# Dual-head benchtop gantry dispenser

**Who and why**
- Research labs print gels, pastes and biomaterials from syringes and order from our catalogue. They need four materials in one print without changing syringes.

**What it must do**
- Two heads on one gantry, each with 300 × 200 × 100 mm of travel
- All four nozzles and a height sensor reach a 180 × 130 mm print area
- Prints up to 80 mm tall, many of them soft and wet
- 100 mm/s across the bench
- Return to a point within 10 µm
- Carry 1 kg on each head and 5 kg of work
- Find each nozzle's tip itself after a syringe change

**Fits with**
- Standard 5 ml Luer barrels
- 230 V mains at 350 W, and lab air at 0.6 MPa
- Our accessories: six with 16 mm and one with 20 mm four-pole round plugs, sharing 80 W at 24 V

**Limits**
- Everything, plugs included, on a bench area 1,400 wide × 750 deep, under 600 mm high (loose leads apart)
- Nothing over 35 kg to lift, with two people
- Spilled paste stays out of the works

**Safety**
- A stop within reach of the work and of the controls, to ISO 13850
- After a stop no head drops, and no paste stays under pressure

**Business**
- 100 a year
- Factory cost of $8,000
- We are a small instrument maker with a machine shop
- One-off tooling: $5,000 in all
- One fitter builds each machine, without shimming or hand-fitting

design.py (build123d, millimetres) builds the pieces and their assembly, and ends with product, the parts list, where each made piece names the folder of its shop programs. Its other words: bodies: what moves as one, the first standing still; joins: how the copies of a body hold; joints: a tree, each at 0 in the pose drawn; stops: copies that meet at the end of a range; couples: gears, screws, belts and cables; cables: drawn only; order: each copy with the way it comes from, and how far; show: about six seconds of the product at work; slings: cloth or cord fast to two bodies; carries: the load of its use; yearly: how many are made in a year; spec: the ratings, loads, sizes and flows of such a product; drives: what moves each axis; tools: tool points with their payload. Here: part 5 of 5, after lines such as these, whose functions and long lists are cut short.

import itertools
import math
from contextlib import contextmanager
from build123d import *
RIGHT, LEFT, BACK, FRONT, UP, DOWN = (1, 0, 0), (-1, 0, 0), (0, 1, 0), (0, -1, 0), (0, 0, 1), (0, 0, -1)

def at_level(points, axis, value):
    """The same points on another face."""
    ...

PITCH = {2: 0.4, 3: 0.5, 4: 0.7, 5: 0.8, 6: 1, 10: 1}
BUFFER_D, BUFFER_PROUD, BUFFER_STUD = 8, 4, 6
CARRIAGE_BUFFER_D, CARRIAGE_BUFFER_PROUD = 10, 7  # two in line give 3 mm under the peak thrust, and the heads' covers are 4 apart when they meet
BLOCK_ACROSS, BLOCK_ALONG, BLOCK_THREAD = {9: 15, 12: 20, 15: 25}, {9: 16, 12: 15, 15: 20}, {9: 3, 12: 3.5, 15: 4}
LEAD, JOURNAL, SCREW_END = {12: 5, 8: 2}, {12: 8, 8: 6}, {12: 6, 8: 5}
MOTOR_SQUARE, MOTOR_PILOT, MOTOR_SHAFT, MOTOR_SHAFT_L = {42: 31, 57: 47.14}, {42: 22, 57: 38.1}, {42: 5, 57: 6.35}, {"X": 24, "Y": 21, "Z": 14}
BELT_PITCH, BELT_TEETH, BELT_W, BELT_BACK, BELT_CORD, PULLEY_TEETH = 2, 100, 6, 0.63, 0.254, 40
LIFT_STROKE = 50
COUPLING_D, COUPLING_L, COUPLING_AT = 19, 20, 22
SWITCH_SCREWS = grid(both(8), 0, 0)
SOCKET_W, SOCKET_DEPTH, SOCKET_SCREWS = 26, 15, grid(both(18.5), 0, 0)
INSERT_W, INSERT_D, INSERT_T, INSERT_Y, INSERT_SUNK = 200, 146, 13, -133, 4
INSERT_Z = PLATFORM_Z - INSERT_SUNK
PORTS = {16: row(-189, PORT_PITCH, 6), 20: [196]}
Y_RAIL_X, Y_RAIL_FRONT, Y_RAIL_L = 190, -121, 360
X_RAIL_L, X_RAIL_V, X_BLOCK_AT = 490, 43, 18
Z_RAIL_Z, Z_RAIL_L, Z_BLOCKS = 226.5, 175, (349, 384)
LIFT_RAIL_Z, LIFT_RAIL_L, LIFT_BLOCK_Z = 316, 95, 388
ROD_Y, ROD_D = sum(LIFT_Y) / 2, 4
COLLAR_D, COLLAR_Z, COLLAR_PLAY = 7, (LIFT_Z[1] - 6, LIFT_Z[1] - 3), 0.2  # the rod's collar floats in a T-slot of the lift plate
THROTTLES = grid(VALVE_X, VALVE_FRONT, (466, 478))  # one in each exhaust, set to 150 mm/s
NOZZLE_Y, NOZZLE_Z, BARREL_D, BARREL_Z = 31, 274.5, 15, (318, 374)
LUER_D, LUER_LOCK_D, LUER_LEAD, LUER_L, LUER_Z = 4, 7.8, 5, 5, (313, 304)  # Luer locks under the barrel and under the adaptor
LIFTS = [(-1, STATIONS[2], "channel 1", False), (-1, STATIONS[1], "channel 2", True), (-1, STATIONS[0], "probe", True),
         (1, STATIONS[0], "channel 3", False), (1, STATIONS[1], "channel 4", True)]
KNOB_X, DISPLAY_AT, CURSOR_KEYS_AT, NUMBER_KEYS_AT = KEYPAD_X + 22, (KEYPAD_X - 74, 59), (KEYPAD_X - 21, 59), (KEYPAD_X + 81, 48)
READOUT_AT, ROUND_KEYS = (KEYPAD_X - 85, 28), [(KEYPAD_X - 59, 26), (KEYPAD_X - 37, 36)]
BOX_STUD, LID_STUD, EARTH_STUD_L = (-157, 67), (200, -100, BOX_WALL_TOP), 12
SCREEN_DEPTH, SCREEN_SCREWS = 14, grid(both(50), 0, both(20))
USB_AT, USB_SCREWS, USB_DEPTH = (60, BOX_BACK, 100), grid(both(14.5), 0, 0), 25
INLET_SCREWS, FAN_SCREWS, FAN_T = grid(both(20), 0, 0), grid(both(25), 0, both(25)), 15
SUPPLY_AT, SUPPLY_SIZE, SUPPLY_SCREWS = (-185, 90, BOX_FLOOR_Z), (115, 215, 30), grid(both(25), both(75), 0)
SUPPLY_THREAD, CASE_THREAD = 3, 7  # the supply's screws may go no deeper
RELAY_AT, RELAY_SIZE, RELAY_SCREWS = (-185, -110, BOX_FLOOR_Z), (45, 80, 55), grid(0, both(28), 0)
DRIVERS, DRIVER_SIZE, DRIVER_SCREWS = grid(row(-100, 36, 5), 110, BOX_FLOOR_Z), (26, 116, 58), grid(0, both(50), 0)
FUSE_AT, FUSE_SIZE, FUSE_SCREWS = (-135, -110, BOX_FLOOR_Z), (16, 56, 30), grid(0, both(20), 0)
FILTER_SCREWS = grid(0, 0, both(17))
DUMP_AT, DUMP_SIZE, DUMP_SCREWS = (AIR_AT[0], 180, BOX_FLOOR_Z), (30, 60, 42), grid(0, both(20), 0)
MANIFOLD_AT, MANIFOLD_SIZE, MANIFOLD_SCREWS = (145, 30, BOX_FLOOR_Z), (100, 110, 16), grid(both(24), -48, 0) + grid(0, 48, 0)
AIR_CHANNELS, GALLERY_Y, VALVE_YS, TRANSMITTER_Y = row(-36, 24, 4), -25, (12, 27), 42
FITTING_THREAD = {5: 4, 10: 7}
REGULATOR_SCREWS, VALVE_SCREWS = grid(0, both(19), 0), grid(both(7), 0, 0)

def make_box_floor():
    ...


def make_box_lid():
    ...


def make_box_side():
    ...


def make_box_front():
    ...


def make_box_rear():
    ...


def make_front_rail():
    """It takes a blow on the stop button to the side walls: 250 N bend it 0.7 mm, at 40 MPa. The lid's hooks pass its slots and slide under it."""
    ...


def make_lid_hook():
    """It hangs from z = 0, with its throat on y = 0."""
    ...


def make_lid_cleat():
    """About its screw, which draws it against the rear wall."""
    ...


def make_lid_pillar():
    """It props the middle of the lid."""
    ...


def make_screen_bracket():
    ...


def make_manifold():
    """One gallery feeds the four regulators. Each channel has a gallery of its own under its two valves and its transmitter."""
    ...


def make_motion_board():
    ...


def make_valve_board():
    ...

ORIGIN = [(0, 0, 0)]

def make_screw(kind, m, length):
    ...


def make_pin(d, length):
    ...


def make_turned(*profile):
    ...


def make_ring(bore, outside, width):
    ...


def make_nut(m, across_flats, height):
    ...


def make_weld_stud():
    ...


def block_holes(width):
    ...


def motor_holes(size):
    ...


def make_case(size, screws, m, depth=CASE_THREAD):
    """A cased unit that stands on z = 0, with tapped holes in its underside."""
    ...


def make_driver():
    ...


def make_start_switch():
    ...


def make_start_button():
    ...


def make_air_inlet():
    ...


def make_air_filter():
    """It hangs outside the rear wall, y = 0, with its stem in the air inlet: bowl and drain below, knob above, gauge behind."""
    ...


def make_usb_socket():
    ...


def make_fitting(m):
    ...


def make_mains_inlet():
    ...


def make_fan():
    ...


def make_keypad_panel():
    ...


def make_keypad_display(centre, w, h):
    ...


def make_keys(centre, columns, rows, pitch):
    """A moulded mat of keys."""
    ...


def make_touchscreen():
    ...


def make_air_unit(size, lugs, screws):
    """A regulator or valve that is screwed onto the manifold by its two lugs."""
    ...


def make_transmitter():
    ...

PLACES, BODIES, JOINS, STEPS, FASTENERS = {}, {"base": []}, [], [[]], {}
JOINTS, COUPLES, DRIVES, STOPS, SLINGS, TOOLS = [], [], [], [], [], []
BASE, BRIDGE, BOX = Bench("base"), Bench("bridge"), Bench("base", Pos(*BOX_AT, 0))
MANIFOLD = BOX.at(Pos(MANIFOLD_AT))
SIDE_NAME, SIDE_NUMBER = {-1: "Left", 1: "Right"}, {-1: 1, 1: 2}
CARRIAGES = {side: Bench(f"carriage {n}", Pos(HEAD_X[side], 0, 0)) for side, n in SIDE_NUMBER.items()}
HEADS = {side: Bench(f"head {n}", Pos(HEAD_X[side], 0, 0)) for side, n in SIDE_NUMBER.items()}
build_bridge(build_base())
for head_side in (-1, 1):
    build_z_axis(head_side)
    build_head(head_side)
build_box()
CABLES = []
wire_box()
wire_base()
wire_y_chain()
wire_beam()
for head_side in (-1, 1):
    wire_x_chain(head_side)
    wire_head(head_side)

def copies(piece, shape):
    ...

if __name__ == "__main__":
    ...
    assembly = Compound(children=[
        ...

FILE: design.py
        *copies("Box floor", make_box_floor()),  # Box floor
        *copies("Box side", make_box_side()),  # Box side
        *copies("Box front", make_box_front()),  # Box front
        *copies("Box rear", make_box_rear()),  # Box rear
        *copies("Front rail", make_front_rail()),  # Front rail
        *copies("Earth stud", make_pin(4, EARTH_STUD_L)),  # Earth stud
        *copies("Toothed washer", make_ring(4.3, 8, 0.5)),  # Toothed washer
        *copies("Earth nut", make_nut(4, 7, 3.2)),  # Earth nut
        *copies("Box foot", make_turned((0, -5), (8.4, -5), (10, 0), (0, 0))),  # Box foot

        *copies("Keypad panel", make_keypad_panel()),  # Keypad panel
        *copies("Keypad display", make_keypad_display(DISPLAY_AT, 58, 14)),  # Keypad display
        *copies("Keypad readout", make_keypad_display(READOUT_AT, 30, 16)),  # Keypad readout
        *copies("Number keys", make_keys(NUMBER_KEYS_AT, 4, 4, 11.5)),  # Number keys
        *copies("Cursor keys", make_keys(CURSOR_KEYS_AT, 3, 3, 10)),  # Cursor keys
        *copies("Screen bracket", make_screen_bracket()),  # Screen bracket
        *copies("Touchscreen", make_touchscreen()),  # Touchscreen
        *copies("Start switch", make_start_switch()),  # Start switch
        *copies("Start button", make_start_button()),  # Start button
        *copies("Mains inlet", make_mains_inlet()),  # Mains inlet
        *copies("USB socket", make_usb_socket()),  # USB socket
        *copies("Fan", make_fan()),  # Fan
        *copies("Air inlet", make_air_inlet()),  # Air inlet
        *copies("Supply", make_case(SUPPLY_SIZE, SUPPLY_SCREWS, 4, SUPPLY_THREAD)),  # Supply
        *copies("Safety relay", make_case(RELAY_SIZE, RELAY_SCREWS, 4)),  # Safety relay
        *copies("Driver", make_driver()),  # Driver
        *copies("Air filter", make_air_filter()),  # Air filter
        *copies("Dock fuse", make_case(FUSE_SIZE, FUSE_SCREWS, 4)),  # Dock fuse
        *copies("Lift air valve", make_case(DUMP_SIZE, DUMP_SCREWS, 4)),  # Lift air valve
        *copies("Manifold", make_manifold()),  # Manifold
        *copies("Fitting M10", make_fitting(10)),  # Fitting M10
        *copies("Fitting M5", make_fitting(5)),  # Fitting M5
        *copies("Regulator", make_air_unit((15, 30, 50), (15, 46), REGULATOR_SCREWS)),  # Regulator
        *copies("Feed valve", make_air_unit((8, 13, 26), (21, 13), VALVE_SCREWS)),  # Feed valve
        *copies("Vent valve", make_air_unit((8, 13, 26), (21, 13), VALVE_SCREWS)),  # Vent valve
        *copies("Transmitter", make_transmitter()),  # Transmitter
        *copies("Motion board", make_motion_board()),  # Motion board
        *copies("Valve board", make_valve_board()),  # Valve board
        *copies("Box lid", make_box_lid()),  # Box lid
        *copies("Lid hook", make_lid_hook()),  # Lid hook
        *copies("Lid cleat", make_lid_cleat()),  # Lid cleat
        *copies("Lid pillar", make_lid_pillar()),  # Lid pillar
        *copies("Lid earth stud", make_weld_stud()),  # Lid earth stud
        *copies("Button screw M3x5", make_screw("Button", 3, 5)),  # Button screw M3x5
        *copies("Button screw M3x6", make_screw("Button", 3, 6)),  # Button screw M3x6
        *copies("Button screw M3x8", make_screw("Button", 3, 8)),  # Button screw M3x8
        *copies("Button screw M3x10", make_screw("Button", 3, 10)),  # Button screw M3x10
        *copies("Button screw M3x12", make_screw("Button", 3, 12)),  # Button screw M3x12
        *copies("Button screw M3x20", make_screw("Button", 3, 20)),  # Button screw M3x20
        *copies("Button screw M4x6", make_screw("Button", 4, 6)),  # Button screw M4x6
        *copies("Button screw M4x8", make_screw("Button", 4, 8)),  # Button screw M4x8
        *copies("Button screw M4x10", make_screw("Button", 4, 10)),  # Button screw M4x10
        *copies("Button screw M4x14", make_screw("Button", 4, 14)),  # Button screw M4x14
        *copies("Button screw M4x16", make_screw("Button", 4, 16)),  # Button screw M4x16
        *copies("Cap screw M3x6", make_screw("Cap", 3, 6)),  # Cap screw M3x6
        *copies("Cap screw M3x8", make_screw("Cap", 3, 8)),  # Cap screw M3x8
        *copies("Cap screw M3x10", make_screw("Cap", 3, 10)),  # Cap screw M3x10
        *copies("Cap screw M3x12", make_screw("Cap", 3, 12)),  # Cap screw M3x12
        *copies("Cap screw M3x16", make_screw("Cap", 3, 16)),  # Cap screw M3x16
        *copies("Cap screw M3x25", make_screw("Cap", 3, 25)),  # Cap screw M3x25
        *copies("Cap screw M3x30", make_screw("Cap", 3, 30)),  # Cap screw M3x30
        *copies("Cap screw M4x12", make_screw("Cap", 4, 12)),  # Cap screw M4x12
        *copies("Cap screw M4x16", make_screw("Cap", 4, 16)),  # Cap screw M4x16
        *copies("Cap screw M4x18", make_screw("Cap", 4, 18)),  # Cap screw M4x18
        *copies("Cap screw M4x20", make_screw("Cap", 4, 20)),  # Cap screw M4x20
        *copies("Cap screw M5x16", make_screw("Cap", 5, 16)),  # Cap screw M5x16
        *copies("Cap screw M5x20", make_screw("Cap", 5, 20)),  # Cap screw M5x20
        *copies("Countersunk screw M2x6", make_screw("Countersunk", 2, 6)),  # Countersunk screw M2x6
        *copies("Countersunk screw M3x6", make_screw("Countersunk", 3, 6)),  # Countersunk screw M3x6
        *copies("Countersunk screw M3x8", make_screw("Countersunk", 3, 8)),  # Countersunk screw M3x8
        *copies("Countersunk screw M3x10", make_screw("Countersunk", 3, 10)),  # Countersunk screw M3x10
        *copies("Countersunk screw M3x12", make_screw("Countersunk", 3, 12)),  # Countersunk screw M3x12
        *copies("Countersunk screw M3x14", make_screw("Countersunk", 3, 14)),  # Countersunk screw M3x14
        *copies("Countersunk screw M3x20", make_screw("Countersunk", 3, 20)),  # Countersunk screw M3x20
        *copies("Countersunk screw M4x14", make_screw("Countersunk", 4, 14)),  # Countersunk screw M4x14
        *copies("Countersunk screw M4x16", make_screw("Countersunk", 4, 16)),  # Countersunk screw M4x16
    ])


def made(folder, finish="anodised aluminium", material="aluminium 6061-T6"):
    return {"folder": folder, "material": material, "finish": finish}


def sheet(folder, finish):
    return made(folder, finish, "aluminium 5052-H32")


def bought(name, finish, grams, threads=(), **more):
    return {"bought": name, "finish": finish, "grams": grams, **({"threads": list(threads)} if threads else {}), **more}


def threads(points, way, d, depth, male=False, pitch=None):
    """Threads that start at these points and run against the way."""
    return [{"male": male, "d": d, "pitch": pitch or PITCH[d], "from": list(p), "to": [c - depth * w for c, w in zip(p, way)]} for p in points]


def luer_lock(k, male):
    return threads([(0, 0, LUER_Z[k])], UP, LUER_LOCK_D, LUER_L, male, LUER_LEAD / 2)


def guide(axis, model, width, length, rail_grams, block_grams):
    name = f"linear guide {model}, rail {length} long, blocks with wipers"
    return {f"{axis} rail": bought(name, "steel", rail_grams), f"{axis} block": bought(name, "steel", block_grams, threads(block_holes(width), FRONT, 3, BLOCK_THREAD[width]))}


def motor(axis, size, name, grams):
    holes = threads(motor_holes(size), DOWN, 3, 5) if size == 42 else ()
    return {f"{axis} motor": bought(name, "black paint", round(0.7 * grams), holes), f"{axis} rotor": bought(name, "steel", round(0.22 * grams)),
            f"{axis} encoder": bought(name, "black plastic", round(0.08 * grams))}


LIGHT, GREY = "#c9c9c7 paint", "#8a8a88 paint"
BALL_SCREW = {12: "ball screw 1205 C5 with short preloaded nut, ends machined", 8: "ball screw 0802 C5, preloaded, end machined"}
Z_MOTOR = "closed-loop stepper motor NEMA 17, 0.4 N m, 1.5 A, 1000-line encoder, power-off brake 24 V"
CYLINDER = "air cylinder 10 x 60 with bumpers, pilot check valves, a magnetic switch 24 V PNP at each end and mounted 5/2 solenoid valve 24 V 0.5 W"
THRUST_BEARINGS = {"Thrust bearing 8": "angular-contact ball bearing 79M8, 8 x 19 x 6, one of a matched DF pair for 2.1 kN of thrust",
                   "Bearing 6": "angular-contact ball bearing 726A, 6 x 19 x 6, one of a matched DF pair for 1.5 kN of thrust"}
CALIBRATOR, HEIGHT_PAD = "crossed light barrier for nozzle calibration, 24 V, with sealing sleeve", "contact height sensor 24 V, 1 micron, with sealing sleeve"
KEYPAD = "pressure panel with display, knob and keypad, 24 V 3 W"
CONNECTOR = "rectangular connector pair, keyed and latched, up to 60 contacts of 4 A"
GANTRY_CONNECTOR = "rectangular connector pair, keyed and latched, up to 80 contacts of 4 A"
TUBE_COUPLER = "multi-tube air coupler pair, keyed and latched, six 4 mm tubes, 1 MPa"
STOP = "emergency stop button 16 mm, head 30, 2 NC 24 V 3 A"
START = "illuminated push button 16 mm, 1 NO 24 V"
PRINT_Z = INSERT_Z + INSERT_T + 0.5 - (NOZZLE_Z - LIFT_STROKE)  # a lowered nozzle one layer above the insert

product = {
    "name": "Dual-head benchtop gantry dispenser",
    "yearly": 100,
    "pieces": {
        "Floor plate": made("floor_plate"), "Top plate": made("top_plate"), "Corner post": made("corner_post", GREY, "aluminium 6063-T6"),
        "Front panel": made("front_panel", GREY), "Rear panel": made("rear_panel", GREY), "Side panel": made("side_panel", GREY),
        "Slot sill": sheet("slot_sill", "anodised aluminium"),
        "Platform": made("platform"), "Insert": made("insert", "polished aluminium"), "Probe plate": made("probe_plate"), "Side clamp": made("side_clamp"),
        "Port bar": made("port_bar"), "Port plate": sheet("port_plate", "anodised aluminium"), "Chain tray": sheet("chain_tray", LIGHT),
        "Motor mount 42": made("motor_mount_42"), "Motor mount 57": made("motor_mount_57"),
        "Bearing keeper": made("bearing_keeper"),
        "X end block": made("x_end_block"), "Y end block": made("y_end_block"), "X nut housing": made("x_nut_housing"), "Y nut housing": made("y_nut_housing"),
        "Cross plate": made("cross_plate"), "Left upright": made("left_upright"), "Right upright": made("right_upright"),
        "Channel cover": sheet("channel_cover", "anodised aluminium"), "Beam": made("beam", material="aluminium 6063-T6"), "Beam cover": sheet("beam_cover", LIGHT),
        "Y chain bracket": sheet("y_chain_bracket", LIGHT), "X chain bracket": sheet("x_chain_bracket", LIGHT),
        "X carriage": made("x_carriage"), "Z body": made("z_body"), "Z slider": made("z_slider"), "Z cover": sheet("z_cover", "anodised aluminium"),
        "Motor hood": made("motor_hood", LIGHT, "PA12"), "Left head plate": made("left_head_plate"), "Right head plate": made("right_head_plate"),
        "Stop bar": made("stop_bar"), "Head cover": sheet("head_cover", LIGHT), "Lift plate": made("lift_plate"),
        "Syringe holder": made("syringe_holder", "polished aluminium"), "Probe holder": made("probe_holder"),
        "Box floor": sheet("box_floor", GREY), "Box side": sheet("box_side", GREY), "Box front": sheet("box_front", GREY), "Box rear": sheet("box_rear", GREY),
        "Front rail": sheet("front_rail", GREY), "Box lid": sheet("box_lid", LIGHT), "Lid hook": sheet("lid_hook", LIGHT), "Lid cleat": sheet("lid_cleat", LIGHT),
        "Lid pillar": made("lid_pillar", "aluminium"), "Screen bracket": sheet("screen_bracket", "aluminium"), "Manifold": made("manifold"),
        "Motion board": made("motion_board", "green", "FR4"), "Valve board": made("valve_board", "green", "FR4"), "Head board": made("head_board", "green", "FR4"),
        "Right X carriage": made("right_x_carriage"), "X bearing block": made("x_bearing_block"),
        "X belt case": made("x_belt_case"), "X belt cover": sheet("x_belt_cover", "anodised aluminium"),

        **guide("Y", "MGN15C", 15, Y_RAIL_L, 377, 59), **guide("X", "MGN12C", 12, X_RAIL_L, 315, 34),
        **guide("Z", "MGN12C", 12, Z_RAIL_L, 110, 34), **guide("Lift", "MGN9H", 9, LIFT_RAIL_L, 36, 26),
        **{f"{axis} ball screw": bought(BALL_SCREW[d], "steel", grams, threads([(0, 0, COUPLING_AT - 1)], UP, JOURNAL[d], 7.5, True, 0.75))
           for axis, d, grams in (("X", 12, 333), ("Y", 12, 292), ("Z", 8, 51))},
        "Ball nut 12": bought(BALL_SCREW[12], "steel", 112), "Ball nut 8": bought(BALL_SCREW[8], "steel", 20),
        **motor("X", 42, "closed-loop stepper motor NEMA 17, 0.5 N m, 2 A, 1000-line encoder", 400),
        **motor("Y", 57, "closed-loop stepper motor NEMA 23, 1.2 N m, 3 A, 1000-line encoder", 800),
        **motor("Z", 42, Z_MOTOR, 300), "Z brake": bought(Z_MOTOR, "steel", 130),
        **{f"{axis} coupling": bought(f"clamp coupling 19 x 20, bores {bores}", "aluminium", 13) for axis, bores in (("Y", "6 and 6.35"), ("Z", "5 and 5"))},
        **{f"X {shaft} pulley": bought(f"timing pulley GT2, {PULLEY_TEETH} teeth, flanged, clamp hub, bore {bore}", "aluminium", 18)
           for shaft, bore in (("screw", SCREW_END[12]), ("motor", MOTOR_SHAFT[42]))},
        "X belt": bought(f"toothed belt GT2, {BELT_TEETH * BELT_PITCH} x {BELT_W}, endless, glass cord", "black rubber", 1.6, material="rubber"),
        **{f"Bearing 8 {ring} ring": {"bought": "BEARING 698"} for ring in ("inner", "outer")},
        **{f"{piece} {ring} ring": bought(name, "steel", grams) for piece, name in THRUST_BEARINGS.items() for ring, grams in (("inner", 2.5), ("outer", 5))},
        **{f"Lock nut M{m}": bought(f"self-locking bearing nut M{m} x 0.75", "blackened steel", 3, threads(ORIGIN, DOWN, m, 7, pitch=0.75)) for m in (6, 8)},
        "Circlip": bought("circlip DIN 471 8 x 0.8", "blackened steel", 0.2, flexible=True),
        **{piece: bought(f"polyurethane buffer {d} x {proud}, 90 Shore A, with M3 stud", "black rubber", grams, threads(ORIGIN, UP, 3, BUFFER_STUD, True), material="TPU")
           for piece, d, proud, grams in (("Buffer", BUFFER_D, BUFFER_PROUD, 0.8), ("Carriage buffer", CARRIAGE_BUFFER_D, CARRIAGE_BUFFER_PROUD, 1.4))},
        "Z buffer": bought("rubber buffer 6 x 10", "black rubber", 0.4, material="rubber"),
        "Home switch": bought("inductive proximity switch 24 V PNP, 4 mm on all metals", "black plastic", 6, threads(SWITCH_SCREWS, DOWN, 3, CASE_THREAD)),
        "Y chain": bought("cable chain 15 x 36, R28, with strain-relief ends", "black plastic", 130, material="PA6", flexible=True),
        **{f"{SIDE_NAME[side]} X chain": bought(f"cable chain 10 x 46, R28, {links} links, with strain-relief ends", "black plastic", 5 * links, material="PA6", flexible=True)
           for side, links in ((-1, 17), (1, 19))},
        "Lift cylinder": bought(CYLINDER, "aluminium", 80), "Lift switch": bought(CYLINDER, "black plastic", 1.5),
        "Lift valve": bought(CYLINDER, "black plastic", 20, threads(THROTTLES, FRONT, 5, FITTING_THREAD[5] + 1)),
        "Piston rod": bought(CYLINDER, "stainless steel", 11, threads([(0, 0, COLLAR_Z[0])], DOWN, ROD_D, 3, True)),
        "Rod collar": bought("round nut M4, 7 x 3, precoated with thread locker to DIN 267-27", "stainless steel", 0.6, threads(ORIGIN, DOWN, ROD_D, 3)),
        "Lift throttle": bought("exhaust throttle with silencer, M5", "nickel", 2, threads(ORIGIN, UP, 5, FITTING_THREAD[5], True)),
        "Syringe barrel": bought("dispensing barrel 5 ml, Luer", "clear", 4, luer_lock(0, False), material="PP"), "Syringe piston": bought("wiper piston 5 ml", "white plastic", 0.6, material="HDPE"),
        "Air cap": bought("barrel air cap 5 ml with seal", "light grey plastic", 4, material="acetal (POM)"),
        "Luer adaptor": bought("Luer lock adaptor", "black plastic", 0.7, luer_lock(0, True) + luer_lock(1, False), material="PP"),
        "Nozzle": bought("tapered Luer nozzle 0.4", "#d9544d plastic", 0.4, luer_lock(1, True), material="HDPE"),
        "Probe": bought("touch probe 10 mm, 24 V, 1 micron", "stainless steel", 35), "Socket plug": bought("rubber blanking plug 12", "black rubber", 1.1, material="rubber"),
        "Thumb screw": bought("knurled thumb screw DIN 464 M3 x 30", "chrome", 5, threads(ORIGIN, UP, 3, 30, True)), "Knurled nut": {"bought": "DIN466 M3", "finish": "chrome"},
        "Calibrator": bought(CALIBRATOR, "grey paint", 70), "Calibrator seal": bought(CALIBRATOR, "grey rubber", 1.8, material="rubber"),
        "Height pad": bought(HEIGHT_PAD, "dark grey paint", 40), "Height pad seal": bought(HEIGHT_PAD, "grey rubber", 0.8, material="rubber"),
        "Deck socket": bought("junction socket, keyed and latched, 16 contacts of 5 A", "dark grey plastic", 12),
        "Bridge junction": bought("junction block for flat cables and six 4 mm tubes, keyed plugs and push-in ports", "black plastic", 55),
        "Head junction": bought("junction block for flat cables and three 4 mm tubes, keyed plugs and push-in ports", "black plastic", 35),
        **{f"Dock socket {m}": bought(f"circular panel socket GX{m}, 4 poles", "chrome", 9, threads(ORIGIN, UP, m, 14, True, 1)) for m in PORTS},
        **{f"Dock insert {m}": bought(f"circular panel socket GX{m}, 4 poles", "black plastic", 4) for m in PORTS},
        **{f"Panel nut M{m}": bought(f"panel nut M{m} x 1", "nickel", 3, threads(ORIGIN, DOWN, m, 3, pitch=1)) for m in PORTS},
        "Stop switch": bought(STOP, "aluminium", 18, threads(ORIGIN, UP, 16, 12, True, 1)), "Stop button": bought(STOP, "#d01c14 plastic", 6),
        "Start switch": bought(START, "stainless steel", 12, threads(ORIGIN, UP, 16, 12, True, 1)), "Start button": bought(START, "#35c4e0 plastic", 1),
        "Connector": bought(CONNECTOR, "dark grey plastic", 35, threads(SOCKET_SCREWS, UP, 3, 7)), "Connector plug": bought(CONNECTOR, "dark grey plastic", 45),
        "Gantry connector": bought(GANTRY_CONNECTOR, "dark grey plastic", 46, threads(SOCKET_SCREWS, UP, 3, 7)),
        "Gantry connector plug": bought(GANTRY_CONNECTOR, "dark grey plastic", 59),
        "Tube coupler": bought(TUBE_COUPLER, "light grey plastic", 30, threads(SOCKET_SCREWS, UP, 3, 7)), "Tube coupler plug": bought(TUBE_COUPLER, "light grey plastic", 30),
        "Foot": bought("rubber foot 38 x 18 with M6 stud", "black rubber", 28, threads(ORIGIN, DOWN, 6, 7, True), material="rubber"), "Box foot": {"bought": "FOOT 20x5"},
        "Keypad panel": bought(KEYPAD, "black plastic", 380), "Keypad display": bought(KEYPAD, "#4f9cf0 plastic", 1), "Keypad readout": bought(KEYPAD, "#283c78 plastic", 0.6),
        "Number keys": bought(KEYPAD, "#b4bcae plastic", 6), "Cursor keys": bought(KEYPAD, "#e4e0dc plastic", 3),
        "Touchscreen": bought("serial touchscreen 6 inch, 24 V 3 W", "#10a0f0 plastic", 210, threads(at_level(SCREEN_SCREWS, "y", SCREEN_DEPTH), BACK, 3, 6)),
        "Mains inlet": bought("mains inlet IEC C14 with filter, switch and fuse, 230 V 4 A", "black plastic", 85, threads(INLET_SCREWS, UP, 3, 5)),
        "Fan": bought("fan 60 x 15, 24 V 1.5 W", "black plastic", 35),
        "Supply": bought("enclosed power supply 230 V to 24 V, 350 W", "aluminium", 760, threads(SUPPLY_SCREWS, DOWN, 4, SUPPLY_THREAD)),
        "Safety relay": bought("safety relay 24 V, two channels, contacts 16 A", "#e0b820 plastic", 190, threads(RELAY_SCREWS, DOWN, 4, CASE_THREAD)),
        "Driver": bought("closed-loop stepper driver 24 V 5 A with brake output", "black paint", 210, threads(DRIVER_SCREWS, DOWN, 4, CASE_THREAD)),
        "Air filter": bought("air filter and pressure reducer with drain, gauge and wall bracket, 5 micron, 1 MPa", "light grey paint", 140, threads(FILTER_SCREWS, FRONT, 4, CASE_THREAD)),
        "Lift air valve": bought("3/2 solenoid dump valve with pressure switch, on a through base, 24 V 1 W", "light grey paint", 95, threads(DUMP_SCREWS, DOWN, 4, CASE_THREAD)),
        "Dock fuse": bought("fuse holder with 4 A fuse, 32 V", "black plastic", 20, threads(FUSE_SCREWS, DOWN, 4, CASE_THREAD)),
        "USB socket": bought("panel socket USB 2.0 type B with lead", "black plastic", 12, threads(USB_SCREWS, UP, 3, CASE_THREAD)),
        "Regulator": bought("proportional air regulator 0 to 0.6 MPa, with gasket, 24 V 2.5 W, 0 to 5 V in", "light grey plastic", 95),
        "Feed valve": bought("2/2 solenoid valve, normally closed, with gasket, 24 V 1 W, 5 ms", "black plastic", 14),
        "Vent valve": bought("2/2 solenoid valve, normally open, with gasket and silencer, 24 V 1 W, 5 ms", "black plastic", 14),
        "Transmitter": bought("pressure transmitter 0 to 1 MPa, 5 V", "stainless steel", 16, threads(ORIGIN, UP, 5, 4, True)),
        "Air inlet": bought("bulkhead push-in union for 6 mm tube", "nickel", 22, threads(ORIGIN, UP, 16, 10, True, 1)),
        **{f"Fitting M{m}": bought(f"push-in fitting M{m} for {tube} mm tube", "nickel", tube, threads(ORIGIN, UP, m, FITTING_THREAD[m], True)) for m, tube in ((5, 4), (10, 6))},
        **{f"Spacer {h}": bought(f"hexagon spacer M3 x {h}, male and female", "brass", round(0.14 * h, 1), threads(ORIGIN, UP, 3, 4, True) + threads([(0, 0, h)], UP, 3, 6)) for h in (8, 28)},
        **{f"Dowel {size}": {"bought": f"ISO2338 {size}"} for size in ("4x12", "6x12", "6x16")},
        "Earth stud": {"bought": f"STUD M4x{EARTH_STUD_L}"}, "Toothed washer": bought("toothed lock washer DIN 6797 M4", "zinc steel", 0.15),
        "Lid earth stud": bought("weld stud ISO 13918 M4 x 10", "aluminium", 0.4, threads([(0, 0, 10)], UP, 4, 9, True), material="aluminium 5052-H32"),
        "Cable bush": bought("cable bush, grommet 7 x 12", "black rubber", 0.4, material="rubber"), "Grommet": bought("grommet 25 x 20 x 8", "black rubber", 3, material="rubber"),
        "Beam grommet": bought("grommet 16 x 11 x 5", "black rubber", 1.3, material="rubber"),
        "Cable clip": bought("self-adhesive flat cable clip 20", "white plastic", 1.2, material="PA6"),
        "P-clip": bought("nylon P-clip for 3 mm cable, hole 3.4", "white plastic", 0.2, material="PA6"),
        "Earth nut": {"bought": "ISO4032 M4"}, "Nut M3": {"bought": "ISO4032 M3"}, "Set screw": {"bought": "ISO4026 M4x8"}, "Tapping screw": {"bought": "TAPPING 2.9x9.5"},
        **FASTENERS,
    },
    "bodies": BODIES,
    "joins": JOINS,
    "joints": JOINTS,
    "stops": STOPS,
    "couples": COUPLES,
    "drives": DRIVES,
    "tools": TOOLS,
    "slings": SLINGS,
    # Supply rails
    #   230 V, 4 A fuse: mains inlet to the supply; earth to its own nut on the left wall's stud, and on to the supply;
    #     a strap from the right wall's stud earths the lid.
    #   24 V, 14.6 A, from the supply: the motion board behind its 1.1 A fuse, and the safety relay. The gantry sees only 24 V.
    #   24 V behind the safety relay: the drivers, set to take 4.5 A together, in 1.5 mm2 wire; the valve board behind its 1.5 A fuse; the dock behind its 4 A fuse,
    #     in 0.75 mm2 wire; both head boards and the lift air valve, 0.25 A, behind a 0.5 A fuse on the motion board.
    #   5 V 1 A and 3.3 V: converters on the motion and valve boards.
    # Motors, each with its encoder on its own 5 A driver, which is set to 64% of the motor's current and runs only while its enable input conducts
    #   Y, 3 A: driver 1, base lead, 6 mm motor and 4 mm encoder cables from the rear panel.
    #   X1 and X2, 2 A: drivers 2 and 3, gantry lead, and two flat cables each through the Y chain, the bridge's junction, the left upright and a grommet in the beam's back:
    #     4 cores of 0.34 mm2 for the windings, 9 of 0.08 mm2 for encoder and home switch.
    #   Z1 and Z2, 1.5 A, and their brakes on the drivers' brake outputs: drivers 4 and 5, gantry lead, and two flat cables each through the Y and X chains:
    #     6 cores of 0.25 mm2 for windings and brake, 18 of 0.05 mm2 for encoder, home switch and head board; a 7 mm lead from the head's junction to the motor.
    # Inputs and outputs of the motion board
    #   "usb": jobs come from a computer through the rear socket, and are kept in 16 MB of flash.
    #   "base", through the base lead: Y home switch; by the deck's socket both calibrators, the height pad, and the dock's RS-485 bus, on which each module has its address.
    #   "heads", through the gantry lead: X and Z home switches; by a 10-core flat cable to each head board the probe, the five lift valves and the lifts' end switches.
    #   "switched": the rail behind the safety relay, whose state it reads. "air": the lift air valve and its pressure switch.
    #   "fan", "screen" and "valves": fan, touchscreen and valve board.
    # Valve board: keypad panel, and on each channel's plug its regulator, feed valve, vent valve and transmitter.
    # Stop circuit: both stop buttons in series, the gantry's through the base lead, to the safety relay, which the start button resets.
    #   It cuts drivers, valve board, head boards and dock: the brakes close, the syringes vent, the lifts' air is dumped and their check valves hold them.
    #   It also clears two latches on the motion board, so that after a reset drivers and lift air stay off until a new start is given on the screen.
    # Air, 0.6 MPa: filter, inlet, manifold, then each channel's regulator and feed valve. Four 4 mm tubes to the syringes, and two from the lift air valve
    #   to the lifts, pass through the air lead and the chains.
    "cables": CABLES,
    "order": STEPS[0],
    "carries": [{"on": ["Insert-1"], "newtons": 50}],
    "spec": {
        "grams": 37000,
        "volts": 230, "watts": 350,
        "flows": [{"of": "air", "bar": 6, "in": MANIFOLD.point((MANIFOLD_SIZE[0] / 2 + 8, GALLERY_Y, MANIFOLD_SIZE[2] / 2)),
                   "out": MANIFOLD.point((AIR_CHANNELS[0], GALLERY_Y, MANIFOLD_SIZE[2] + 2)), "bore": 2},
                  {"of": "air", "bar": 6, "in": MANIFOLD.point((AIR_CHANNELS[0], VALVE_YS[0], MANIFOLD_SIZE[2] + 2)),
                   "out": MANIFOLD.point((AIR_CHANNELS[0], MANIFOLD_SIZE[1] / 2 + 8, 6)), "bore": 2}],
    },
    "show": [
        {"move": {"probe lift": LIFT_STROKE, "x1": 160, "y": -140}, "seconds": 0.9},
        {"move": {"z1": PRINT_Z}, "seconds": 0.5},
        *({"move": side, "seconds": 0.3, "steady": True} for side in ({"x1": 220}, {"y": -190}, {"x1": 160}, {"y": -140})),
        {"move": {"z1": 0}, "seconds": 0.4},
        {"move": {"x1": 0, "x2": -195, "y": -152, "channel 1 lift": -LIFT_STROKE, "channel 2 lift": LIFT_STROKE,
                  "channel 3 lift": -LIFT_STROKE, "channel 4 lift": LIFT_STROKE}, "seconds": 0.8},
        {"move": {"z2": PRINT_Z}, "seconds": 0.5},
        *({"move": side, "seconds": 0.25, "steady": True} for side in ({"x2": -160}, {"y": -178}, {"x2": -195})),
        {"move": {"z2": 0}, "seconds": 0.4},
        {"move": {"x2": 0, "y": 0, **{f"{lift[2]} lift": 0 for lift in LIFTS}}, "seconds": 0.8},
    ],
}
